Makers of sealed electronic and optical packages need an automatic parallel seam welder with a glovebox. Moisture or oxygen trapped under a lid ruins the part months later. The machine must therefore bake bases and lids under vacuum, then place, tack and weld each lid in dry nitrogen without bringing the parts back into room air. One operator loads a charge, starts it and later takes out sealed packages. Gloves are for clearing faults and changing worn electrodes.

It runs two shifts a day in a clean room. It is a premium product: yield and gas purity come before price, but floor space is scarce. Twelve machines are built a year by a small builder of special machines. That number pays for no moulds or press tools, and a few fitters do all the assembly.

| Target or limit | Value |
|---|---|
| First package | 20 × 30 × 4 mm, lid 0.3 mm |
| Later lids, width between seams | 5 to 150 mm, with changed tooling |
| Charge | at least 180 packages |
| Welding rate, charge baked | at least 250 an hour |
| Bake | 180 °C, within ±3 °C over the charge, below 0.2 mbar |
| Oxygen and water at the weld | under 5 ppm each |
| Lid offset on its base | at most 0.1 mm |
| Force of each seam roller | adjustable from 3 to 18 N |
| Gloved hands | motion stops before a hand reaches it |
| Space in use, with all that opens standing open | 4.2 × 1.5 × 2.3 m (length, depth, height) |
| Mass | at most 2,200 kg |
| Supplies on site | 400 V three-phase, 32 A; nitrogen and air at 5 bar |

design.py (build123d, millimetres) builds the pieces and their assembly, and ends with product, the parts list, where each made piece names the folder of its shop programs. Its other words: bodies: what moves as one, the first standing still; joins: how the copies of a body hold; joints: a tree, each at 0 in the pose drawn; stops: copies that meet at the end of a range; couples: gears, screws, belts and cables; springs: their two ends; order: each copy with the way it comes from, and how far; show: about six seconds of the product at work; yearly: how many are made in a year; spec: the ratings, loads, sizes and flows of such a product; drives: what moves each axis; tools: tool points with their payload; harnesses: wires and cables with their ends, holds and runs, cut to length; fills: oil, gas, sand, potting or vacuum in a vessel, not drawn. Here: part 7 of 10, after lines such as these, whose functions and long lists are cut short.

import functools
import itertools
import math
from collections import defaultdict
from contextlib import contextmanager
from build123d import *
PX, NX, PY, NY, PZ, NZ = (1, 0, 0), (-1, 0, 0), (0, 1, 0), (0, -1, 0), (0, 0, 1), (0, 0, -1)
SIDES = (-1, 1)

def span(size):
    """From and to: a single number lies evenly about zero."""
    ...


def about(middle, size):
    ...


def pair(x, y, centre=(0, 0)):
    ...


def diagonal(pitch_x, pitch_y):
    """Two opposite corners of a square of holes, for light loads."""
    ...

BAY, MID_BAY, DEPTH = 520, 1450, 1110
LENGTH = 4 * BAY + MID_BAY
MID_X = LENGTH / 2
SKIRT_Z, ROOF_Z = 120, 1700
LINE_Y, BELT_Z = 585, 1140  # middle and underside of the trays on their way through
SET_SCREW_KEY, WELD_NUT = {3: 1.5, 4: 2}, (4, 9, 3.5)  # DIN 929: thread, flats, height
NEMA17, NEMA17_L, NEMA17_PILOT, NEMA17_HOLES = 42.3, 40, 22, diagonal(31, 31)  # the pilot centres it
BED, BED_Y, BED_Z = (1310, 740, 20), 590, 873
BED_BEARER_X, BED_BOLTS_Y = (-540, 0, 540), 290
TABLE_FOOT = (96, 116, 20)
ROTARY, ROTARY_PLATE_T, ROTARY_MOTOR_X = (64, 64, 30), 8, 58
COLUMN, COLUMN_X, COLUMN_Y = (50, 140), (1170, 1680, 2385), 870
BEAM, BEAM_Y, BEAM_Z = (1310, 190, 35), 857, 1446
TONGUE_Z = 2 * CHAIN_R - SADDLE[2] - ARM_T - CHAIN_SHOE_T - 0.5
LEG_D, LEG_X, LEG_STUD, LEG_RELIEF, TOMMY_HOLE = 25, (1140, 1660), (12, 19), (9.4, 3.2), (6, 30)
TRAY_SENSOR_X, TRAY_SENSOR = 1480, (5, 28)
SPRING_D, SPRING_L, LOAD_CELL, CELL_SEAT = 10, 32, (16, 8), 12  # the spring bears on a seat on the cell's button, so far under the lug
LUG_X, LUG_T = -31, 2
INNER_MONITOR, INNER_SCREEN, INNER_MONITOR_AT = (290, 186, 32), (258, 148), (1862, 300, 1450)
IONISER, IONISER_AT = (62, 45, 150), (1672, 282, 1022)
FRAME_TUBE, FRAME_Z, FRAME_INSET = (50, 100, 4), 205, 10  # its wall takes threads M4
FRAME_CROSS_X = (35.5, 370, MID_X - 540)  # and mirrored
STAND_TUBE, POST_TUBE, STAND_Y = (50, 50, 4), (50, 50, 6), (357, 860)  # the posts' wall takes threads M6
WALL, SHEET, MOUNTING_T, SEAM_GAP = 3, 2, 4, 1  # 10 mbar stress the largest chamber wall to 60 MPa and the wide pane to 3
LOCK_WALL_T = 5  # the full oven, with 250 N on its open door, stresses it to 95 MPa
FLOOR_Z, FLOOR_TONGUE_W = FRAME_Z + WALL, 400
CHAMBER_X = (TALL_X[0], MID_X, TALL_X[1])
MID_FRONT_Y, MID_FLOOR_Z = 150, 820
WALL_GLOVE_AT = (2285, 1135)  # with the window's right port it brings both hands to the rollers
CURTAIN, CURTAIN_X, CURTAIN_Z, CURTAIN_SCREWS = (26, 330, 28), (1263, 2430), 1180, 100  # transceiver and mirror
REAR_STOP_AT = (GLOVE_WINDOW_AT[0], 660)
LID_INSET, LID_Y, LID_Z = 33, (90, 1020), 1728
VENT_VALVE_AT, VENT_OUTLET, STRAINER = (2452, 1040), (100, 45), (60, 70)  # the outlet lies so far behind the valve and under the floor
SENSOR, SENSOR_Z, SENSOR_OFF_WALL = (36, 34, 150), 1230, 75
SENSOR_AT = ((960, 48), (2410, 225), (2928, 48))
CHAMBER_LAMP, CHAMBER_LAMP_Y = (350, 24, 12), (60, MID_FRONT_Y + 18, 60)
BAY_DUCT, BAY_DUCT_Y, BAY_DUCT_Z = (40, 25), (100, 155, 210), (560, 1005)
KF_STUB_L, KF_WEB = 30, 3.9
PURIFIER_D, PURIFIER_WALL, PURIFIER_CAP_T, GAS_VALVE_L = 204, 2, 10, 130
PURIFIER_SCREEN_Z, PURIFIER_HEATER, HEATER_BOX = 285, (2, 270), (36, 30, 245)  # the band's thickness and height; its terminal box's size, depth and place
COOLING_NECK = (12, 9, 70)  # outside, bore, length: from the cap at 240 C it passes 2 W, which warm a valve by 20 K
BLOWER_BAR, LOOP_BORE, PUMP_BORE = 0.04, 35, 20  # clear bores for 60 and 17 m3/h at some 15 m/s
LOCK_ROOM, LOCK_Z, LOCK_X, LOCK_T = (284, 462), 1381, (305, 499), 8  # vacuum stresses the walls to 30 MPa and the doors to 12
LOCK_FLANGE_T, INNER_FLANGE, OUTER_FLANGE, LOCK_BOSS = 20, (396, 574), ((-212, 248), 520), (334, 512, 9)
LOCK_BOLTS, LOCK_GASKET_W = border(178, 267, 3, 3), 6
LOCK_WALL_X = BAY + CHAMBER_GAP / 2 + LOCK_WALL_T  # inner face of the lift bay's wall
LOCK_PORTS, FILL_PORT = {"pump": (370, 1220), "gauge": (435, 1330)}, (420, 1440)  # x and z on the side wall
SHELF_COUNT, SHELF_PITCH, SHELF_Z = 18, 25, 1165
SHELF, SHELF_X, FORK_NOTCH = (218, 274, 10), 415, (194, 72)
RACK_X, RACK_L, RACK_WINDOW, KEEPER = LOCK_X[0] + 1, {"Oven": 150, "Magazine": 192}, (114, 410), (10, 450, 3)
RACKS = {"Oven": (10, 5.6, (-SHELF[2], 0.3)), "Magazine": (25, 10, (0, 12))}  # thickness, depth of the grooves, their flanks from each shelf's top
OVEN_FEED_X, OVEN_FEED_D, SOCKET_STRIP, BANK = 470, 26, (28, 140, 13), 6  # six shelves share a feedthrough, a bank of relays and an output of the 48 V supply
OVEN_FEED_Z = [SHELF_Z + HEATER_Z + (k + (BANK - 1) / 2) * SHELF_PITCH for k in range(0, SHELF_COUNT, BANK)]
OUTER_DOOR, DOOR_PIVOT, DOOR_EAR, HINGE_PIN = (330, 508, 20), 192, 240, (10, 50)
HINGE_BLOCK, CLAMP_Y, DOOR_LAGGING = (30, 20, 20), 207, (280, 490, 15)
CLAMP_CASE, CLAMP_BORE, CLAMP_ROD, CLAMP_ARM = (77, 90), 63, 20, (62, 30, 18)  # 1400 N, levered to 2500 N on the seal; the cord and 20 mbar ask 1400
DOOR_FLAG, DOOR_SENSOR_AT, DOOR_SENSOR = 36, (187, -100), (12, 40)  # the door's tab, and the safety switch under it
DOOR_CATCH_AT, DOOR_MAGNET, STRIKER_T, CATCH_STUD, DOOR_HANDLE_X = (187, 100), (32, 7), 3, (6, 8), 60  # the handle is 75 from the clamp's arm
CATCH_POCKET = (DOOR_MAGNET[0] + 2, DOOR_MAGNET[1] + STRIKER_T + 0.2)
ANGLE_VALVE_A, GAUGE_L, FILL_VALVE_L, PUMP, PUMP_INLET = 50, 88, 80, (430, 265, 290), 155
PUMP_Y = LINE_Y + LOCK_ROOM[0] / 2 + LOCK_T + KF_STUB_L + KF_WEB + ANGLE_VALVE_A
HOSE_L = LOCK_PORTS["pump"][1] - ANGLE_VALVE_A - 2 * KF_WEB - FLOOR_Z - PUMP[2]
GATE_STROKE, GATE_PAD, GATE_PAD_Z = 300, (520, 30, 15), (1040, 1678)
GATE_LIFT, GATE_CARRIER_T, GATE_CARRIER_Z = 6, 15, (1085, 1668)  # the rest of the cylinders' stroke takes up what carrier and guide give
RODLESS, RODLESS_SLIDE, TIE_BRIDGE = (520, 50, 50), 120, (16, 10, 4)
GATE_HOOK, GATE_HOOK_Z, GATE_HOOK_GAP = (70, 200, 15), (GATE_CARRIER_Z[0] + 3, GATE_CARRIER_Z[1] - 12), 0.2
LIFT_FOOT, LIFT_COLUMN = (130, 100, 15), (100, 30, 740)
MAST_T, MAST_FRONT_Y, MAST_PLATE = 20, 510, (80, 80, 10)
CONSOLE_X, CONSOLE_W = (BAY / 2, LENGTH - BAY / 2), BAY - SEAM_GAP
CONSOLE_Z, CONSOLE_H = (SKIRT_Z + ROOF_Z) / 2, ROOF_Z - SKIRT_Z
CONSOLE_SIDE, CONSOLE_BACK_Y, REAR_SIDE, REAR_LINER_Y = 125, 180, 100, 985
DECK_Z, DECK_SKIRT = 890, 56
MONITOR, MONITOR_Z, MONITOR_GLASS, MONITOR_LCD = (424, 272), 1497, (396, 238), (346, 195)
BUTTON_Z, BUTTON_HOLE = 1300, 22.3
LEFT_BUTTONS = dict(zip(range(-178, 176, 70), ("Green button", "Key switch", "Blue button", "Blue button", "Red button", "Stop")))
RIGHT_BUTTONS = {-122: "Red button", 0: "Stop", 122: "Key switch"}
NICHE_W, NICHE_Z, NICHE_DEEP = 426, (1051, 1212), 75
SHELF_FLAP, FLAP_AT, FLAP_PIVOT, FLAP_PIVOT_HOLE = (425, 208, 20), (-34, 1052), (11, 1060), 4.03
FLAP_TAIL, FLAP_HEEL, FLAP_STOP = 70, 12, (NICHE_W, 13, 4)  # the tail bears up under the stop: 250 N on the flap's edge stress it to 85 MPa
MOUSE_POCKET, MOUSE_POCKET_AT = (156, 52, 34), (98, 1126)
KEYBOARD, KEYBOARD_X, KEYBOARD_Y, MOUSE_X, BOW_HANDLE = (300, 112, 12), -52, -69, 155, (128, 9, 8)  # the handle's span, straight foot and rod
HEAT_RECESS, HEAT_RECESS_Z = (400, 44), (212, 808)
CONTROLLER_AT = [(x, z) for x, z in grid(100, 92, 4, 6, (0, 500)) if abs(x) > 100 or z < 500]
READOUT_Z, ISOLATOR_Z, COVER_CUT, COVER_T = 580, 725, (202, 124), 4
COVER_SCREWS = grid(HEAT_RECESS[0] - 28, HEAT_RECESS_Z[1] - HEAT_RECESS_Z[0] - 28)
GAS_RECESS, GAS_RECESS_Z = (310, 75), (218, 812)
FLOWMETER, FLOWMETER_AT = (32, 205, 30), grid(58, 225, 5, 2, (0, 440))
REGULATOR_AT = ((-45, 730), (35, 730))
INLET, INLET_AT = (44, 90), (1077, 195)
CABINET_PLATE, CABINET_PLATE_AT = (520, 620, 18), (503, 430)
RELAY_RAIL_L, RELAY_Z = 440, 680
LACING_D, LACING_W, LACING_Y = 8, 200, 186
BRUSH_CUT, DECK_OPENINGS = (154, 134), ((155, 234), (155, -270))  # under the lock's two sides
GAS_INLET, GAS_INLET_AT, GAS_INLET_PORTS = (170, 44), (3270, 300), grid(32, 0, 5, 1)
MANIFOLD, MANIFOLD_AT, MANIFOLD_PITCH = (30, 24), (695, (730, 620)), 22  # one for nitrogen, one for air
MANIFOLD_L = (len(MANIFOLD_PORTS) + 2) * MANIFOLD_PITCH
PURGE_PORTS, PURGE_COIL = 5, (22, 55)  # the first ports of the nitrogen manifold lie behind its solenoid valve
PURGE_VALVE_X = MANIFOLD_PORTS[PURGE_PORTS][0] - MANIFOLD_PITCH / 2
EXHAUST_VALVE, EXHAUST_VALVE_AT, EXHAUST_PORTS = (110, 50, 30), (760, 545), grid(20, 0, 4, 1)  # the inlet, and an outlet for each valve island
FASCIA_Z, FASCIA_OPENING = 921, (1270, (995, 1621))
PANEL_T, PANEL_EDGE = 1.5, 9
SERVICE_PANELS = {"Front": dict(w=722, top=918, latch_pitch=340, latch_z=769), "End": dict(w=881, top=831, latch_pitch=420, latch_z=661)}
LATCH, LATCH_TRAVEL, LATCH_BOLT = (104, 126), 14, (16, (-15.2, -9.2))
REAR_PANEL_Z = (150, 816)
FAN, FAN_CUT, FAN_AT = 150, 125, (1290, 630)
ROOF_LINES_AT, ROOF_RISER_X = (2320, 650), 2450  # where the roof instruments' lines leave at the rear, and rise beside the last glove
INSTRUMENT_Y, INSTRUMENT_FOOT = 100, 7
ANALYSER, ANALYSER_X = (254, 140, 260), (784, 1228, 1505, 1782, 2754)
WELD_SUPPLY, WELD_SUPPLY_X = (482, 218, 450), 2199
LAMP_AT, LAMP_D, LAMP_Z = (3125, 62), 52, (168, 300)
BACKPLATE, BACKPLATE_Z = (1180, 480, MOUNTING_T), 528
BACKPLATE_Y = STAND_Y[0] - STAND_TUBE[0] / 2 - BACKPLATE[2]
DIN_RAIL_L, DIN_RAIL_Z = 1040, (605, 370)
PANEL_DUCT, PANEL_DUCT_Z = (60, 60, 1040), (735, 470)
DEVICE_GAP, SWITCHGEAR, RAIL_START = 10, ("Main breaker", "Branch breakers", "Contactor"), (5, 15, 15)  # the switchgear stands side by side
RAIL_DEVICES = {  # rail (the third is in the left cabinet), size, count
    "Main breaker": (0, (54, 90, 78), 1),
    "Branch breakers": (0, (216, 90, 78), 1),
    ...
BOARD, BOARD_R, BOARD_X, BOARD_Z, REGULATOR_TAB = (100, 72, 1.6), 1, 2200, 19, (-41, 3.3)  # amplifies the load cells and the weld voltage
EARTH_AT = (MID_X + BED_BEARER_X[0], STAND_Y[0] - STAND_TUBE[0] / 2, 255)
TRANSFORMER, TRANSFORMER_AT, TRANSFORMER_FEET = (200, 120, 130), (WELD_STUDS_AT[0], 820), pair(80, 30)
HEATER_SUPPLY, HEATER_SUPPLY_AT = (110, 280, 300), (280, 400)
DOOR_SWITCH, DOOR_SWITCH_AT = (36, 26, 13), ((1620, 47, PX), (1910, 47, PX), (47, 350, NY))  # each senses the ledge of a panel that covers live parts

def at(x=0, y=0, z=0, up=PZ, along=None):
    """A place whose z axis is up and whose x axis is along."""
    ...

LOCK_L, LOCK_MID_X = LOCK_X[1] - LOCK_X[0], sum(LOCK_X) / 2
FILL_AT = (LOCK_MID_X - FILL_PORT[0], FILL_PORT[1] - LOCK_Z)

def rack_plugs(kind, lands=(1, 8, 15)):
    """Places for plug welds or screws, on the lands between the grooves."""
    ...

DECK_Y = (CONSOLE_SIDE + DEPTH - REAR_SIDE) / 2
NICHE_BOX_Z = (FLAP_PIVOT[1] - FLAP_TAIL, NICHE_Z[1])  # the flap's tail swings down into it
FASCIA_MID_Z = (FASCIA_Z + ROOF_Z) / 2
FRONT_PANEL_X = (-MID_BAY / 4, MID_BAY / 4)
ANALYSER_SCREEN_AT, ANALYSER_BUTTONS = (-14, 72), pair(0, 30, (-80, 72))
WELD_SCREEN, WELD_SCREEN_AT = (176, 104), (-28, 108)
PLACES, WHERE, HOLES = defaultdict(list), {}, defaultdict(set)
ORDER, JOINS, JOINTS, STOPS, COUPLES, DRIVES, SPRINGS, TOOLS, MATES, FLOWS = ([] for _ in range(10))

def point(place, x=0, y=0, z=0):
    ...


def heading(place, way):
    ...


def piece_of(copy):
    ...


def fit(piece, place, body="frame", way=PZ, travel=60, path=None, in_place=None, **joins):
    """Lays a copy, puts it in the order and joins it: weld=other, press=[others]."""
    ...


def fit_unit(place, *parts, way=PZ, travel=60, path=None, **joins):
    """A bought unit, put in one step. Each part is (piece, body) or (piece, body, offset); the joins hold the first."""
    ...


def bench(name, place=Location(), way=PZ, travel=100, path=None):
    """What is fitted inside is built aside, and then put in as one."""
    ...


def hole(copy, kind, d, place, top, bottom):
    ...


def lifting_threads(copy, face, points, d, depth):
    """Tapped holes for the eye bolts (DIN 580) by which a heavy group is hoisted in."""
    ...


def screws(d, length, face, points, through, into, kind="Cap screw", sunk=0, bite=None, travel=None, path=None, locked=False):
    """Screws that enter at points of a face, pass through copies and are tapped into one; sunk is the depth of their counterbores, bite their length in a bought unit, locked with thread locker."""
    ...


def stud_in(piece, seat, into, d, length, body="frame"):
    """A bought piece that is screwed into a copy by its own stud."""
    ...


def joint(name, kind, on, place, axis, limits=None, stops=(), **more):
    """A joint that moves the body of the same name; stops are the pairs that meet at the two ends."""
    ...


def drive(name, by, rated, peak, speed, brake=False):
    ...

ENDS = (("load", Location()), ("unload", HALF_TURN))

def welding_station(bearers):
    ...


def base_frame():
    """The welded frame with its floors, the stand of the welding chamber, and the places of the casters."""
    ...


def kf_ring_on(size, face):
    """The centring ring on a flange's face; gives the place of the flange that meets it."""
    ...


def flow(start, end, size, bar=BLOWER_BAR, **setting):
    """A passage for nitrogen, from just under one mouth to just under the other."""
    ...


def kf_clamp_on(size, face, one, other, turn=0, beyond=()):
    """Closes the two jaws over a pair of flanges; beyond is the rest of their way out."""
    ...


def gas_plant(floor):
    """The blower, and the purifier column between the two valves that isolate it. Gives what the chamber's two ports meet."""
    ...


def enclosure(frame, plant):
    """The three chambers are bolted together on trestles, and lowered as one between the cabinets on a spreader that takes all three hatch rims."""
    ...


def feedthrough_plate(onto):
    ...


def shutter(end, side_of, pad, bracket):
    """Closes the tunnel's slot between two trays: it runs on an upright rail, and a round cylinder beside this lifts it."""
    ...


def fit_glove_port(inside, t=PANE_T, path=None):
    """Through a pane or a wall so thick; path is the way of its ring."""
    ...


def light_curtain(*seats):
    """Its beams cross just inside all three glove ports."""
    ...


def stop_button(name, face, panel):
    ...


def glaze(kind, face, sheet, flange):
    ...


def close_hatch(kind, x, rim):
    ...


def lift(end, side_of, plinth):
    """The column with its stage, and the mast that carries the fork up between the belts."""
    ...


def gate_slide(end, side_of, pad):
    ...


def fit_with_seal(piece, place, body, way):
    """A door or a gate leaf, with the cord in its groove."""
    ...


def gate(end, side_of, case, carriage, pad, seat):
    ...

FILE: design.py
def outer_door(end, face, flange):
    """Pushed to by hand, it stays on a magnet catch; a swing clamp then presses it on its seal. A safety switch lets clamp, gate, fork and heaters work only while it is shut."""
    name, lock, t = f"{end} door", f"{end} door clamp", OUTER_DOOR[2]
    stud_in("Door magnet", face * Pos(*DOOR_CATCH_AT, -CATCH_POCKET[1]), flange, *CATCH_STUD)
    with bench(name + " unit", face, travel=60):
        door = fit_with_seal("Outer door", face, name, PZ)
        stud_in("Door striker", face * at(*DOOR_CATCH_AT, 0, NZ), door, *CATCH_STUD, name)
    skin, packing = (fit("Door lagging", face * Pos(0, 0, t), name, glue=door), DOOR_LAGGING[2]) if end == "load" else (door, 0)  # with silicone for 250 C
    handle = fit("Door handle", face * Pos(DOOR_HANDLE_X, 0, t + packing), name)
    screws(6, 20, WHERE[handle] * Pos(0, 0, 42), pair(0, 60), handle, skin, sunk=34)
    for side in SIDES:
        fit("Hinge pin", face * at(-DOOR_PIVOT, side * (DOOR_EAR - HINGE_PIN[1]) / 2, t / 2, (0, side, 0)), name, press=door)
    back = face * Pos(CLAMP_Y, 0, -LOCK_FLANGE_T)
    clamp = fit_unit(back, ("Door clamp case", "frame"), ("Door clamp arm", lock), way=PX, travel=120)
    screws(8, 25, face, pair(30, 30, (CLAMP_Y, 0)), flange, clamp[0], sunk=9, bite=14)
    fit("Lock door switch", face * Pos(*DOOR_SENSOR_AT, -LOCK_FLANGE_T), way=NZ, travel=30)
    joint(lock, "hinge", "frame", back, PZ, (0, 90))
    drive(lock, clamp, 0.5, 0.5, 180)
    joint(name, "hinge", "frame", face * Pos(-DOOR_PIVOT, 0, t / 2), NY, (0, 90), [(door, flange)] * 2, after={lock: 90}, holds_by="hand")


def oven_shelves(seats, sides):
    """The racks are screwed in after welding. The heating plates slide into them and into their sockets, and a keeper closes the grooves."""
    racks = []
    for seat, side, s in zip(seats, sides, SIDES):
        racks.append(fit("Oven rack", seat, path=[(0, 0, 20), (-s * 250, 0, 0)]))
        screws(3, 8, seat * Pos(0, 0, RACKS["Oven"][0]), rack_plugs("Oven", [8]), racks[-1], side, sunk=6)
    for k in range(SHELF_COUNT):
        with bench(f"shelf {k + 1}", way=NX, travel=260):
            heater = fit("Shelf heater", at(SHELF_X, LINE_Y, SHELF_Z + k * SHELF_PITCH))
            fit("Heating plate", WHERE[heater], travel=20, stake=heater)
    keeper = fit("Shelf keeper", at(RACK_X, LINE_Y - (LOCK_ROOM[0] - KEEPER[0]) / 2, LOCK_Z, NX))
    screws(4, 12, WHERE[keeper] * Pos(0, 0, KEEPER[2]), pair(0, 6 * SHELF_PITCH, (0, -9)), keeper, racks[0])


def lock_chamber(end, side_of, onto):
    """The vacuum oven, or the exit lock with its magazine. Gives its ports and its inner flange."""
    (w, h), middle = LOCK_ROOM, side_of * at(LOCK_MID_X, LINE_Y, LOCK_Z)
    inner, outer = side_of * at(LOCK_X[1], LINE_Y, LOCK_Z, PX), side_of * at(LOCK_X[0], LINE_Y, LOCK_Z, NX)
    with bench(f"{end} lock", side_of, NX, 600):
        bottom = fit("Lock top", middle * Pos(0, 0, -h / 2 - LOCK_T))
        sides = [fit(piece, middle * at(0, s * w / 2, 0, (0, s, 0)), weld=bottom) for piece, s in (("Oven feed side" if end == "load" else "Lock side", -1), ("Lock port side", 1))]
        seats = [side_of * at(RACK_X + RACK_L["Oven" if end == "load" else "Magazine"] / 2, LINE_Y + s * w / 2, LOCK_Z, (0, -s, 0)) for s in SIDES]
        if end == "load":
            for z in OVEN_FEED_Z:
                fit("Oven feedthrough", at(OVEN_FEED_X, LINE_Y - w / 2 - LOCK_T, z, NY), way=NZ, weld=sides[0])
        else:
            for seat, side in zip(seats, sides):
                fit("Magazine rack", seat, weld=side)
        walls = [bottom, *sides, fit("Lock top", middle * Pos(0, 0, h / 2), weld=sides)]
        flanges = [fit("Inner lock flange", inner, weld=walls), fit("Outer lock flange", outer, weld=walls)]
        for side, room in zip(SIDES, (0.05, 1)):  # the door rests on the lower block, and grows upward as it warms
            fit("Hinge block", outer * Pos(-DOOR_PIVOT, side * (DOOR_EAR / 2 + room + HINGE_BLOCK[1] / 2), LOCK_FLANGE_T), weld=flanges[1])
        for flange, (_, high) in zip(flanges, (INNER_FLANGE, OUTER_FLANGE)):
            lifting_threads(flange, WHERE[flange] * at(0, high / 2, LOCK_FLANGE_T / 2, PY), pair(90, 0), 8, 16)
        ports = {use: fit("KF25 stub", side_of * at(x, LINE_Y + w / 2 + LOCK_T + KF_STUB_L, z, PY), weld=sides[1]) for use, (x, z) in LOCK_PORTS.items()}
        if end == "load":
            oven_shelves(seats, sides)
        fit("Fill valve", WHERE[sides[1]] * Pos(*FILL_AT, LOCK_T))
        if end == "load":
            fit("Oven jacket", middle, in_place="wound", tie=sides)
        outer_door(end, outer * Pos(0, 0, LOCK_FLANGE_T), flanges[1])
        fit("Lock gasket", inner * Pos(0, 0, LOCK_FLANGE_T))
    screws(8, 16, side_of * at(LOCK_WALL_X, LINE_Y, LOCK_Z, PX), LOCK_BOLTS, onto, flanges[0], "Button screw", travel=GATE_HOOK[0] + 16.5)
    MATES.extend([port, "KF25 flange", point(WHERE[port]), heading(WHERE[port], PZ)] for port in ports.values())
    flow(side_of * at(LOCK_X[0] + 20, LINE_Y, LOCK_Z + h / 2 - 4), WHERE[ports["pump"]], PUMP_BORE, bar=1, open={f"{end} gate": GATE_STROKE, f"{end} gate leaf": GATE_LIFT})
    return ports, flanges[0]


def vacuum_line(side_of, floor, ports):
    foot = side_of * at(LOCK_PORTS["pump"][0], PUMP_Y, FLOOR_Z)
    pump = fit("Vacuum pump", foot, way=NX, travel=600)
    screws(6, 10, foot * at(0, 0, -WALL, NZ), pair(95, 0), floor, pump, bite=7, locked=True)
    fitted = {}
    for use, piece, aside in (("gauge", "Vacuum gauge", []), ("pump", "Pump valve", [(70, 0, 0)])):
        fitted[use] = fit(piece, kf_ring_on(25, WHERE[ports[use]]), travel=100)
        kf_clamp_on(25, WHERE[ports[use]], ports[use], fitted[use], 180, [*aside, (0, 0, 150)])
    inlet = foot * Pos(0, 0, PUMP[2])
    outlet = inlet * at(0, 0, HOSE_L + 2 * KF_WEB, NZ)
    kf_ring_on(25, outlet)
    hose = fit("Vacuum hose", kf_ring_on(25, inlet), in_place="threaded")  # passed through the deck and bowed in between its flanges
    kf_clamp_on(25, inlet, pump, hose, beyond=[(-70, 0, 0)])
    kf_clamp_on(25, outlet, hose, fitted["pump"], beyond=[(0, 0, 100)])


def fascia(onto):
    """The deep surround of the wide window."""
    w, zs = FASCIA_OPENING
    y = (MID_FRONT_Y + SHEET) / 2
    reveals = [fit("Reveal sill", at(MID_X, y, z), way=NY, weld=onto) for z in (zs[0] - SHEET, zs[1])]
    reveals += [fit("Reveal jamb", at(MID_X + side * w / 2, y, sum(zs) / 2, (side, 0, 0)), weld=onto) for side in SIDES]
    fit("Fascia", at(MID_X, 0, FASCIA_MID_Z, NY), travel=160, weld=[onto, *reveals])


def end_cabinet(k, floor):
    """Console, deck and rear wall, welded into one and stitched to the frame's floor."""
    x, hand, made_of = CONSOLE_X[k], ("Left", "Right")[k], {}
    piece, (_, deep), zs = (("Heater panel", HEAT_RECESS, HEAT_RECESS_Z), ("Gas panel", GAS_RECESS, GAS_RECESS_Z))[k]
    with bench(f"{hand.lower()} cabinet", travel=120):
        front = made_of["console"] = fit(f"{hand} console", at(x, 0, CONSOLE_Z, NY))
        with bench(f"{hand.lower()} niche", way=PY, travel=150):
            made_of["niche"] = fit("Keyboard niche", at(x, NICHE_DEEP + SHEET, sum(NICHE_BOX_Z) / 2, PY), weld=front)
            fit("Mouse pocket", at(x + MOUSE_POCKET_AT[0], NICHE_DEEP - MOUSE_POCKET[2], MOUSE_POCKET_AT[1], NY), weld=made_of["niche"])
            made_of["stop"] = fit("Flap stop", at(x, NICHE_DEEP - FLAP_STOP[1] / 2, FLAP_AT[1] + FLAP_HEEL), way=NY, travel=80, weld=made_of["niche"])
            made_of["nuts"] = [fit("Weld nut", at(x + side * (NICHE_W / 2 + SHEET), *FLAP_PIVOT, (side, 0, 0)), travel=10, weld=made_of["niche"]) for side in SIDES]
        made_of["recess"] = fit(piece, at(x, deep + SHEET, sum(zs) / 2, PY), travel=150, weld=front)
        for u, v in COVER_SCREWS if piece == "Heater panel" else ():
            fit("Cover spacer", at(x + u, deep, sum(zs) / 2 + v, NY), weld=made_of["recess"])
        made_of["deck"] = fit("Deck", at(x, DECK_Y, DECK_Z, along=(PX, NX)[k]), weld=front)
        rear = fit(f"{hand} rear panel", at(x, DEPTH, CONSOLE_Z, PY), weld=made_of["deck"])
        fit("Rear liner", at(x, REAR_LINER_Y, (DECK_Z + ROOF_Z) / 2, NY), weld=[rear, made_of["deck"]])
    JOINS.extend([*seam, "weld"] for seam in ((front, floor), (rear, floor), (made_of["deck"], f"Lacing bar-{k + 1}")))
    for middle in DECK_OPENINGS:
        fit("Brush grommet", WHERE[made_of["deck"]] * Pos(*middle), snap=made_of["deck"])
    if hand == "Right":
        fit("Lead bush", at(x + MOUSE_POCKET_AT[0], NICHE_DEEP + SHEET, MOUSE_POCKET_AT[1], PY), snap=made_of["niche"])
    return {**made_of, "rear": rear}


def keyboard_flap(name, x, cabinet):
    w, d, h = SHELF_FLAP
    under, top = at(x, *FLAP_AT, NZ), FLAP_AT[1] + h + SHEET
    magnet = fit("Flap magnet", at(x, FLAP_PIVOT[0] + FLAP_AT[1] + h - FLAP_PIVOT[1] + 5, NICHE_Z[1], NZ), glue=cabinet["niche"])
    with bench(name + " unit", way=NY):
        flap = fit("Keyboard flap", under, name)
        handle = fit("Bow handle", under * Pos(0, d / 2 - 27, 0), name)
        screws(3, 8, WHERE[handle] * at(0, 0, -SHEET, NZ), pair(BOW_HANDLE[0] / 2, 0), flap, handle)
        mat = fit("Flap mat", under, name, NZ, glue=flap)
        fit("Keyboard" if x > MID_X else "Cordless keyboard", at(x + KEYBOARD_X, KEYBOARD_Y, top), name, glue=mat)  # by hook-and-loop tape
    for nut in cabinet["nuts"]:  # the screws' ends are the pivots
        hole(cabinet["niche"], "clear", FLAP_PIVOT_HOLE, WHERE[nut], 0, -SHEET)
        screws(4, 12, WHERE[nut] * Pos(0, 0, WELD_NUT[2]), [(0, 0)], [], nut, locked=True)
    mouse = fit("Mouse", at(x + MOUSE_X, KEYBOARD_Y, top) * Rot(0, 0, 70), name + " mouse")
    joint(name, "hinge", "frame", at(x, *FLAP_PIVOT), NX, (0, 90), [(flap, cabinet["stop"]), (flap, magnet)], holds_by="hand")  # its weight holds it open, and the magnet shut
    joint(name + " mouse", "slide", "frame", WHERE[mouse], PZ, (0, 145), [(mouse, mat)], loose=True)


def console_devices(k, cabinet):
    """Each unit in a panel comes with the nut or clips that clamp it, which aren't drawn, and of the buttons only the stops move"""
    x, hand, front = CONSOLE_X[k], ("left", "right")[k], cabinet["console"]
    case, *bonded = fit_unit(at(x, 0, MONITOR_Z, NY), ("Monitor case", "frame"), ("Monitor glass", "frame"), (("Monitor display", "Vision display")[k], "frame"), clamp=front)
    JOINS.extend([part, case, "glue"] for part in bonded)
    for u, piece in (LEFT_BUTTONS, RIGHT_BUTTONS)[k].items():
        face = at(x + u, 0, BUTTON_Z, NY)
        if piece == "Stop":
            stop_button(f"{hand} stop", face, front)
        else:
            fit(piece, face, clamp=front)
    keyboard_flap(f"{hand} flap", x, cabinet)


def console_back(x, cabinet):
    """It slides into the console like a lid, and is screwed at head and foot."""
    seats = {"console": at(x, CONSOLE_SIDE - 10, ROOF_Z), "deck": at(x, CONSOLE_BACK_Y - 25, DECK_Z - SHEET, NZ)}
    with bench(f"console back at {x:.0f}", way=PY, travel=25):
        back = fit("Console back", at(x, CONSOLE_BACK_Y, (DECK_Z + ROOF_Z - SHEET) / 2, PY))
        nuts = [fit("Weld nut", seat * at(0, 0, -2 * SHEET, NZ), travel=10, weld=back) for seat in seats.values()]
    for (sheet, seat), nut in zip(seats.items(), nuts):
        screws(4, 8, seat, [(0, 0)], [cabinet[sheet], back], nut, "Button screw")


def heater_panel(panel):
    x, y, middle = CONSOLE_X[0], HEAT_RECESS[1], sum(HEAT_RECESS_Z) / 2
    for u, z in CONTROLLER_AT:
        fit("Temperature controller", at(x + u, y, z, NY), travel=140, clamp=panel)
    fit_unit(at(x, y, READOUT_Z, NY), ("Vacuum readout", "frame"), ("Readout display", "frame"), travel=160, clamp=panel)
    face = at(x, y, ISOLATOR_Z, NY)
    parts = fit_unit(face, ("Isolator body", "frame"), ("Isolator knob", "isolator"), travel=120, clamp=panel)
    joint("isolator", "hinge", "frame", face, PZ, (0, 90), [parts[::-1]] * 2, holds_by=parts)
    cover = fit("Heater panel cover", at(x, 0, middle, NY))
    for k, corner in enumerate(COVER_SCREWS):
        screws(5, 16, WHERE[cover], [corner], cover, f"Cover spacer-{k + 1}")


def gas_panel(panel):
    x, y = CONSOLE_X[1], GAS_RECESS[1]
    for u, z in FLOWMETER_AT:
        fit("Flowmeter", at(x + u, y, z, NY), travel=100, clamp=panel)
    for u, z in REGULATOR_AT:
        fit("Regulator", at(x + u, y, z, NY), way=NZ, travel=170)
        fit("Regulator nut", at(x + u, y, z, NY))


def lift_off_panel(name, kind, foot, tube):
    """It stands on the frame by a ledge, a magnet holds its foot and two latches its head; foot is the middle of its face at floor level."""
    size = SERVICE_PANELS[kind]
    magnet = fit("Panel magnet", foot * Pos(0, FRAME_Z - 40, -FRAME_INSET), glue=tube)
    with bench(name + " unit", foot, path=[(0, -LATCH_TRAVEL, 1), (0, 0, 100)]):  # hooked in at the top, then swung home
        panel = fit(f"{kind} service panel", foot * Pos(0, (SKIRT_Z + size["top"]) / 2, 0), name)
        fit("Panel ledge", foot * at(0, FLOOR_Z, -PANEL_T - 15, PY), name, weld=panel)
        latches = {}
        for side in SIDES:
            face, latch = foot * Pos(side * size["latch_pitch"] / 2, size["latch_z"], 0), f"{name} latch {(side + 3) // 2}"
            latches[latch] = (face, fit_unit(face, ("Latch housing", name), (f"{kind} latch bolt", latch), way=NZ, clamp=panel))
    ORDER[-1]["turn"] = {"at": point(foot, 0, size["top"], -32), "axis": heading(foot, NX), "angle": 3}
    joint(name, "slide", "frame", WHERE[panel], PZ, (0, 200), [(panel, magnet)], comes_out=True, after=dict.fromkeys(latches, LATCH_TRAVEL), holds_by="hand")  # latches and magnet hold it, and it is lifted away, not slid
    for latch, (face, parts) in latches.items():
        joint(latch, "slide", name, face, NY, (0, LATCH_TRAVEL), [parts[::-1]] * 2, holds_by=parts)


def roof_instruments(lids, console):
    z = LID_Z + INSTRUMENT_FOOT
    for x in ANALYSER_X:
        screen = Pos(*ANALYSER_SCREEN_AT)
        fit_unit(at(x, INSTRUMENT_Y, z, NY), ("Analyser case", "frame"), ("Analyser meter", "frame", screen), ("Analyser display", "frame", screen), way=PY, rests=lids[(x > 2 * BAY) + (x > LENGTH - 2 * BAY)])
    fit_unit(at(WELD_SUPPLY_X, INSTRUMENT_Y, z, NY), ("Weld supply", "frame"), ("Weld supply screen", "frame", Pos(*WELD_SCREEN_AT, 6)), way=PY, rests=lids[1])
    lamp, _ = fit_unit(at(*LAMP_AT, ROOF_Z), ("Lamp post", "frame"), ("Lamp lens", "frame"))
    screws(4, 10, at(*LAMP_AT, ROOF_Z - SHEET, NZ), pair(19, 0), console, lamp, bite=8, path=[(0, 0, 20), (0, -100, 0)])


def device_rail(piece, length, face, row, onto):
    """A top hat rail with its devices, from left to right."""
    rail = fit(piece, face)
    screws(4, 6, face * Pos(0, 0, 1), pair(0.3 * length, 0), rail, onto, "Button screw")
    x = RAIL_START[row] - length / 2
    for device, (on_row, (w, _, _), count) in RAIL_DEVICES.items():
        for _ in range(count * (on_row == row)):
            fit(device, face * Pos(x + w / 2, 0, 0), snap=rail)
            x += w + (1 if device in SWITCHGEAR else DEVICE_GAP)

def electrics(frame):
    """The backplate, the weld transformer, what the two cabinet plates carry, and the interlocks of the service panels."""
    face = at(MID_X, BACKPLATE_Y, BACKPLATE_Z, NY)
    with bench("backplate", face, travel=400):
        back = fit("Backplate", face * Pos(0, 0, -BACKPLATE[2]))
        for row, (rail_z, duct_z) in enumerate(zip(DIN_RAIL_Z, PANEL_DUCT_Z)):
            device_rail("DIN rail", DIN_RAIL_L, at(MID_X, BACKPLATE_Y, rail_z, NY), row, back)
            fit("Panel duct", at(MID_X - PANEL_DUCT[2] / 2, BACKPLATE_Y, duct_z, PX, NZ), way=NY, travel=200, glue=back)
        carrier = fit("Board carrier", at(BOARD_X, BACKPLATE_Y, DIN_RAIL_Z[1], NY), snap="DIN rail-2")
        fit("Head board", WHERE[carrier] * Pos(0, 0, BOARD_Z), snap=carrier)
    for x, upright in zip(BED_BEARER_X[::2], frame["posts"]):
        screws(6, 10, face, pair(0, 170, (x, 0)), back, upright)
    screws(6, 10, at(*EARTH_AT, NY) * Pos(0, 0, LUG_T), [(0, 0)], [], frame["posts"][0])  # takes the earth lead's lug, on a spot that is masked for coating
    transformer = fit("Weld transformer", at(*TRANSFORMER_AT, FLOOR_Z), path=[(0, 0, 20), (-500, 0, 0)])
    screws(6, 10, WHERE[transformer] * at(0, 0, -WALL, NZ), TRANSFORMER_FEET, frame["floor"], transformer, bite=7)
    supply = fit("Heater supply", at(*HEATER_SUPPLY_AT, FLOOR_Z), way=NX, travel=400)
    screws(6, 10, WHERE[supply] * at(0, 0, -WALL, NZ), pair(30, 110), frame["end_floors"][0], supply, bite=7)
    device_rail("Relay rail", RELAY_RAIL_L, at(*CABINET_PLATE_AT, RELAY_Z, NX), 2, "Cabinet plate-1")
    for piece, z in zip(("Nitrogen manifold", "Manifold"), MANIFOLD_AT[1]):
        bar = fit(piece, at(LENGTH - CABINET_PLATE_AT[0], MANIFOLD_AT[0], z, PX))
        screws(4, 30, WHERE[bar] * Pos(0, 0, MANIFOLD[1]), pair((MANIFOLD_L - MANIFOLD_PITCH) / 2, 0), bar, "Cabinet plate-2")
    valve = fit("Safety exhaust valve", at(LENGTH - CABINET_PLATE_AT[0], *EXHAUST_VALVE_AT, PX))
    screws(4, 35, WHERE[valve] * Pos(0, 0, EXHAUST_VALVE[2]), diagonal(EXHAUST_VALVE[0] - 14, EXHAUST_VALVE[1] - 14), valve, "Cabinet plate-2")
    seats = [(frame["floor"], frame["rails"][0])] * 2 + [(frame["end_floors"][0], frame["crosses"][FRAME_CROSS_X[0]])]
    for (x, y, along), (floor, tube) in zip(DOOR_SWITCH_AT, seats):
        switch = fit("Door switch", at(x, y, FLOOR_Z, along=along))
        screws(4, 20, WHERE[switch] * Pos(0, 0, DOOR_SWITCH[2]), pair(11, 0), [switch, floor], tube)


def machine():
    frame = base_frame()
    cabinets = [end_cabinet(k, floor) for k, floor in enumerate(frame["end_floors"])]
    for corner, inner in zip(frame["casters"], frame["casters"][4:]):
        fit_unit(corner, ("Caster body", "frame"), ("Caster wheel and foot", "frame"), way=NZ)
        fit("Middle caster", inner, way=NZ)
    middle, bays = enclosure(frame, gas_plant(frame["floor"]))
    feedthrough_plate(bays[0]["tunnel wall"])
    for (end, side_of), bay in zip(ENDS, bays):
        bay["slide"] = gate_slide(end, side_of, bay["pads"][0])
        bay["blade"] = lift(end, side_of, bay["plinth"])
        shutter(end, side_of, *middle[end, "shutter"])
    wall_port = fit_glove_port(at(WALL_GLOVE_AT[0], DEPTH - WALL, WALL_GLOVE_AT[1], PY), WALL, [(0, 0, 30), (-45, 0, 0), (0, 0, 200), (200, 0, 0)])
    light_curtain(middle["Glove"][2], middle["mirror"])
    welding_station(middle["bearers"])
    fit("Gas filter", WHERE[middle["filter"]], path=[(0, 0, 20), (-280, 0, 0), (0, 0, -32), (0, 500, 0)], snap=middle["filter"])
    for (end, side_of), bay, floor in zip(ENDS, bays, frame["end_floors"]):
        ports, flange = lock_chamber(end, side_of, bay["lock wall"])
        vacuum_line(side_of, floor, ports)
        gate(end, side_of, *bay["slide"], bay["pads"][1], flange)
        fit("Tray", WHERE[bay["blade"]], f"{end} fork", rests=bay["blade"])
    chambers = (bays[0], middle, bays[1])
    for (x, y), chamber in zip(SENSOR_AT, chambers):
        sensor = fit("Gas sensor", at(x, y, SENSOR_Z), way=NX)
        screws(4, 10, at(x, y + SENSOR[1] / 2 + WALL, SENSOR_Z, PY), pair(0, 25), chamber["sensor"], sensor, bite=7, travel=70)
    for x, y, chamber in zip(CHAMBER_X, CHAMBER_LAMP_Y, chambers):
        fit("Chamber lamp", at(x, y, ROOF_Z - WALL, NZ), path=[(0, 0, 20), (0, -100, 0)], glue=chamber["roof"])
    for y in BAY_DUCT_Y:
        fit("Bay duct", at(LENGTH - LOCK_WALL_X, y, BAY_DUCT_Z[0], along=NY), way=NY, travel=120, glue=bays[1]["lock wall"])
    electrics(frame)
    for kind, chamber in (("Tall", bays[0]), ("Wide", middle), ("Tall", bays[1]), ("Glove", middle)):
        glaze(kind, *chamber[kind])
    fit("Glove", WHERE[wall_port], travel=160, clamp=wall_port)
    lids = [close_hatch(kind, x, chamber["rim"]) for kind, x, chamber in zip(("Tall", "Wide", "Tall"), CHAMBER_X, chambers)]
    roof_instruments(lids, cabinets[1]["console"])
    heater_panel(cabinets[0]["recess"])
    gas_panel(cabinets[1]["recess"])
    for k, cabinet in enumerate(cabinets):
        console_devices(k, cabinet)
    fit("Cable inlet", at(SEAM_GAP / 2, *INLET_AT, NX), clamp=cabinets[0]["rear"])
    fit("Gas inlet", at(GAS_INLET_AT[0], DEPTH, GAS_INLET_AT[1], PY), clamp=cabinets[1]["rear"])
    rear = at(MID_X, DEPTH - FRAME_INSET, sum(REAR_PANEL_Z) / 2, PY)
    cover = fit("Rear cover", rear)
    stop_button("rear stop", at(REAR_STOP_AT[0], DEPTH - FRAME_INSET + SHEET, REAR_STOP_AT[1], PY), cover)
    for piece, (x, z) in (("Brush grommet", ROOF_LINES_AT), ("Cabinet fan", FAN_AT)):
        fit(piece, at(x, DEPTH - FRAME_INSET + SHEET, z, PY), snap=cover)
    for tube, z in ((frame["rails"][1], FRAME_Z - 30), (frame["rear"], point(WHERE[frame["rear"]])[2])):
        screws(4, 6, rear * Pos(0, z - sum(REAR_PANEL_Z) / 2, SHEET), pair(500, 0), cover, tube, "Button screw")
    for x, cabinet in zip(CONSOLE_X, cabinets):
        console_back(x, cabinet)
    for hand, side, x, cross in zip(("left", "right"), SIDES, FRONT_PANEL_X, (FRAME_CROSS_X[0], LENGTH - FRAME_CROSS_X[0])):
        lift_off_panel(f"{hand} front panel", "Front", at(MID_X + x, 0, 0, NY), frame["rails"][0])
        lift_off_panel(f"{hand} end panel", "End", at(MID_X + side * (LENGTH - SEAM_GAP) / 2, DECK_Y, 0, (side, 0, 0)), frame["crosses"][cross])


machine()


# ============================== Wiring ==============================
HARNESSES = []
PLUG_LENGTH = {"M8": 30, "M12": 40, "M17": 52, "M23": 64, "C13": 44, "RJ45": 22, "USB-A": 24, "ferrule": 5, "ring": 11}
MAINS_COLOURS = {"L1": "brown", "L2": "black", "L3": "grey", "L": "brown", "N": "blue", "PE": "green-yellow"}
CORE_COLOURS = ("brown", "blue", "black", "white", "grey", "pink", "violet", "orange")
COMMON_NETS = ("N", "PE", "0V", "+10V", "+24V")
SERVO_PAIRS = (0.14, 0.3)  # mm2 and amps of the encoder and brake pairs, which lie between the four power cores of a servo cable
CABLES = {  # cores, mm2, amps, sort, diameter, plug at a chamber wall
    "supply": ("L1 L2 L3 N PE", 6, 20, "cable", 14.8, None),
    "three-phase": ("L1 L2 L3 PE", 2.5, 9, "cable", 9.6, None),
    "mains": ("L N PE", 1.5, 6.5, "cable", 7.1, None),
    "hot mains": ("L N PE", 1.5, 2.2, "silicone cable", 7.1, None),
    "cord": ("L N PE", 0.75, 0.5, "cable", 5.8, None),
    "primary": ("U V PE", 2.5, 12, "screened cable", 9.6, None),
    "servo": ("U V W PE D+ D-", 0.75, 1.6, "screened hybrid servo cable", 7.8, "M17 8"),  # D+ and D- are a twisted pair in a screen of its own, which also feeds the encoder (HIPERFACE DSL)
    "small servo": ("U V W PE D+ D- B+ B-", 0.75, 0.9, "screened hybrid servo chain cable", 7.4, "M17 8"),
    "motor": ("U V W PE B+ B-", 0.75, 2.6, "screened servo cable", 7.4, "M17 7"),
    "encoder": ("5V GND D+ D-", 0.25, 0.2, "screened cable", 5.2, "M12 4"),
    "stepper": ("A+ A- B+ B-", 0.34, 1.7, "screened chain cable", 5.4, "M12 4"),
    "24 V": ("+24V 0V", 0.5, 2, "cable", 4.8, "M12 4"),
    "coil": ("on 0V", 0.25, 0.45, "cable", 3.8, "M12 4"),
    "sensor": ("+24V 0V a b", 0.14, 0.05, "chain cable", 3.8, "M12 4"),
    "contacts": ("11 12 21 22", 0.25, 0.05, "cable", 4.4, None),
    "tower": ("red 0V amber green horn", 0.25, 0.15, "cable", 4.8, None),
    "two coils": ("a 0V b +24V vented", 0.25, 0.15, "cable", 4.8, None),
    "bridge": ("+10V 0V + -", 0.08, 0.03, "screened chain cable", 3.4, "M12 4"),
    "pair": ("+ -", 0.25, 0.02, "screened cable", 4.2, None),
    "Ethernet": ("", 0, 1, "Cat5e chain cable", 4.5, "M12 8"),
}
SOCKETS = {  # of bought units: plug, place, way out
    "Vacuum pump": ("C13", (0, -230, 232), NY),
    "Blower": ("lead", (0, -95, 120), NY),
    "Purifier heater": ("lead", (0, 9 - PURIFIER_D / 2 - HEATER_BOX[1], HEATER_BOX[2] - HEATER_BOX[0] / 2), NZ),
    "Vent valve": ("lead", (0, 18, VENT_OUTLET[1] + 50), PY),
    "Nitrogen manifold": ("lead", (PURGE_VALVE_X - PURGE_COIL[0] / 2, PURGE_COIL[1], MANIFOLD[1] / 2), NX),
    "Light curtain": ("lead", (0, CURTAIN[1] / 2, CURTAIN[2] / 2), PY),
    "Safety exhaust valve": ("lead", (-25, -EXHAUST_VALVE[1] / 2, EXHAUST_VALVE[2] / 2), NY),
    "Lock door switch": ("lead", (0, 0, -DOOR_SENSOR[1]), NZ),
    "Analyser case": ("C13", (60, 50, -ANALYSER[2]), NZ),
    "Fill valve": ("M8 3", (0, 0, FILL_VALVE_L), PZ),
    "Regeneration valve": ("lead", (0, -15, COOLING_NECK[2] + 65), NY),
    "Pump valve": ("M8 3", (0, 60, ANGLE_VALVE_A + 21.5), PZ),
    "Gas valve": ("lead", (28, -70, GAS_VALVE_L / 2), PX),
    "Vacuum gauge": ("M8 4", (0, 0, GAUGE_L), PZ),
    "Door clamp case": ("lead", (0, -CLAMP_CASE[0] / 2, -75), NY),
    "Cabinet fan": ("lead", (-FAN_CUT / 2 + 0.2, 0, -35), NX),
    "Door switch": ("lead", (0, DOOR_SWITCH[1] / 2, 7), PY),
    "Lamp post": ("lead", (8, 0, -14), NZ),
    "Stop guard": ("ferrule", (0, 0, -45), NZ),
    **dict.fromkeys(("Green button", "Blue button", "Red button", "Key switch"), ("ferrule", (0, 0, -40), NZ)),
    "Gas sensor": ("M12 4", (0, 0, -SENSOR[2] / 2 - 18), NZ),
    "Chamber lamp": ("lead", (CHAMBER_LAMP[0] / 2, 0, CHAMBER_LAMP[2] / 2), PX),
    "Lift stage rail": ("lead", (-399, 120, 59), PZ),
    "Fork stage rail": ("lead", (-207, 0, 0), NZ),
    "Table stage rail": ("lead", (-295, 0, 30), NX),
    "Head stage rail": ("lead", (-206, -20, 23), NY),
    "Servo case": ("lead", (-11, 33, -60), NX),
    "Rotary case": ("lead", (ROTARY_MOTOR_X, -20, -35), NY),
    "Conveyor motor case": ("lead", (0, -NEMA17 / 2, -20), NY),
    "Screw stepper case": ("lead", (0, 0, -NEMA17_L), NZ),
    "Picker motor case": ("lead", (14, 0, -24), PX),
    "Camera": ("RJ45", (0, 0, -21), NZ),
    "Tray sensor": ("lead", (0, 0, TRAY_SENSOR[1]), PZ),
    "Load cell": ("lead", (0, -LOAD_CELL[0] / 2, -LOAD_CELL[1] / 2), NY),
    "Ioniser": ("lead", (0, IONISER[1] / 2, 20), PY),
    "Tray reader": ("lead", (0, -17, 20), NY),
    "Weld camera": ("lead", (-4.5, 0, 20), NX),
    "Weld monitor": ("lead", (-60, -INNER_MONITOR[1] / 2, -22), NY),
}
STATION_LINES = {  # through the floor header, from left to right
    "curtain": "sensor",
    **dict.fromkeys(("sample 2", "sample 3", "sample 4", "weld pilot", "weld purge", "tack purge", "seam purge"), "hose"),
    "tack z": "small servo", "picker turn": "stepper", "tack y": "servo", "tack x": "servo", "load belt": "stepper", "unload belt": "stepper",
    "seam y": "servo", "seam x": "servo", "seam z": "small servo", "seam turn": "small servo", "left width": "stepper", "right width": "stepper",
    "down camera": "Ethernet", "up camera": "Ethernet", "left cell": "bridge", "right cell": "bridge", "weld bus": "Ethernet", "weld supply": "24 V",
}
BAY_LINES = {"bus": "Ethernet", "lift": "motor", "gas": "sensor", "lift encoder": "encoder", "lamp": "coil", "fork": "stepper"}  # through the six sockets of a lift bay
BAY_HOSES = ("pilot", "purge", "sample")
MOTOR_CABLES = ("servo", "small servo", "motor", "encoder", "stepper")
TIED_THROUGH = ("Backplate", "Cabinet plate", "Cable trough", "End floor", "Middle floor", "Bed", "Gantry beam", "Lead shelf", "Table foot", "Gate carrier", "Keyboard niche")  # by two holes
TIED_ALONG = ("Lacing bar", *TIED_THROUGH[:5])  # on other faces the ties have adhesive mounts
FACES = {  # the blocks that looms lie against, in the coordinates of their pieces
    **dict.fromkeys(("End floor", "Middle floor", "Tall floor", "Load tunnel wall", "Unload tunnel wall", "Middle side wall", "Middle rear wall", "Middle roof"), [(LENGTH, LENGTH, (0, WALL))]),
    **dict.fromkeys(("Cable trough", "Deck", "Keyboard niche", "Wide roof lid", "Tall roof lid", "Lift plinth"), [(LENGTH, LENGTH, (-SHEET, 0))]),
    **dict.fromkeys(("Left console", "Right console"), [(about(side * (CONSOLE_W - SHEET) / 2, SHEET), LENGTH, LENGTH) for side in SIDES]),
    **dict.fromkeys(("Stand rail", "Stand post"), [(*STAND_TUBE[:2], LENGTH)]),
    "Lacing bar": [(about(side * LACING_W / 2, LACING_D), LACING_D, LENGTH) for side in SIDES],
    "Bed": [(*BED[:2], (0, BED[2]))],
    "Gantry beam": [(*BEAM[:2], (0, BEAM[2]))],
    "Lead shelf": [(LENGTH, LENGTH, (0, SHEET)), (LENGTH, (0, LENGTH), (0, TONGUE_Z))],
    "Table foot": [(LENGTH, LENGTH, (0, TABLE_FOOT[2]))],
    "Gate carrier": [(LENGTH, LENGTH, (0, GATE_CARRIER_T))],
    "Lock wall": [(LENGTH, LENGTH, (0, LOCK_WALL_T))],
    "Backplate": [(LENGTH, LENGTH, (0, MOUNTING_T))],
    "Cabinet plate": [(LENGTH, LENGTH, (-MOUNTING_T, 0))],
    "Gate slide case": [(*RODLESS[:2], (0, RODLESS[2])), (*TIE_BRIDGE[:2], (0, RODLESS[2] + TIE_BRIDGE[2]))],
    "Gantry column": [(*COLUMN, LENGTH)],
    "Conveyor leg": [(LEG_D, LEG_D, LENGTH)],
    "Lift column": [(*LIFT_COLUMN[:2], LENGTH)],
    "Mast": [(MAST_T, LENGTH, LENGTH)],
    "Bay duct": [(BAY_DUCT[0], (-BAY_DUCT[1], 0), LENGTH)],
}


def to(x=None, y=None, z=None, on=None, tied=None, mount=None):
    """A leg of a loom's way: the coordinates that change, and the copy that holds it all along (on) or at its end (tied, or by a mount)."""
    return (x, y, z), on, tied, mount


def rounded(vector):
    return tuple(round(v, 2) + 0.0 for v in vector)


def bends(points, radius):
    """For each corner: half its angle, and how far its arc reaches along the legs."""
    legs = [b - a for a, b in zip(points, points[1:])]
    room = [leg.length / (1 if k in (0, len(legs) - 1) else 2) for k, leg in enumerate(legs)]
    halves = [math.radians(a.get_angle(b)) / 2 for a, b in zip(legs, legs[1:])]
    return [(half, min(radius * math.tan(half), *room[k:k + 2])) for k, half in enumerate(halves)]


def dressed_length(points, radius):
    return sum((b - a).length for a, b in zip(points, points[1:])) - sum(2 * reach * (1 - half / math.tan(half)) for half, reach in bends(points, radius) if reach)


def onto(copy, middle, across):
    """The shift that lays a bundle against a copy."""
    own = point(WHERE[copy].inverse(), *middle)
    feet = [Vector(point(WHERE[copy], *(min(max(v, span(size)[0]), span(size)[1]) for v, size in zip(own, face)))) - middle for face in FACES.get(piece_of(copy), ())]
    gap = min(feet, key=lambda foot: foot.length, default=Vector())
    return gap * (1 - (across / 2 + 0.6) / gap.length) if gap.length else gap


class Way:
    """Straight legs with bends between them. Its stops, the ends and holds on it, are kept by their distance along the legs."""

    def __init__(self, points, bend, held, how):
        self.points, self.bend, self.held, self.how, self.stops = points, bend, held, how, {}
        legs = [b - a for a, b in zip(points, points[1:])]
        self.ways, self.marks = [leg.normalized() for leg in legs], [0, *itertools.accumulate(leg.length for leg in legs)]
        self.reach = [0, *(reach for _, reach in bends(points, bend)), 0]

    def straight(self, leg):
        return self.marks[leg] + self.reach[leg], self.marks[leg + 1] - self.reach[leg + 1]

    def place(self, leg, distance):
        return self.points[leg] + self.ways[leg] * (distance - self.marks[leg])

    def abreast(self, leg, p, shift=0):
        """The distance at which the straight part of a leg passes p."""
        first, last = self.straight(leg)
        return min(max(self.marks[leg] + (p - self.points[leg]).dot(self.ways[leg]) + shift, first), last)

    def stretches(self):
        """From each stop to the next, with the numbers of the corners between them."""
        stops = sorted(self.stops.items())
        return [(a, b, [k for k, mark in enumerate(self.marks) if start < mark < end and self.reach[k] > 0.1]) for (start, a), (end, b) in zip(stops, stops[1:])]
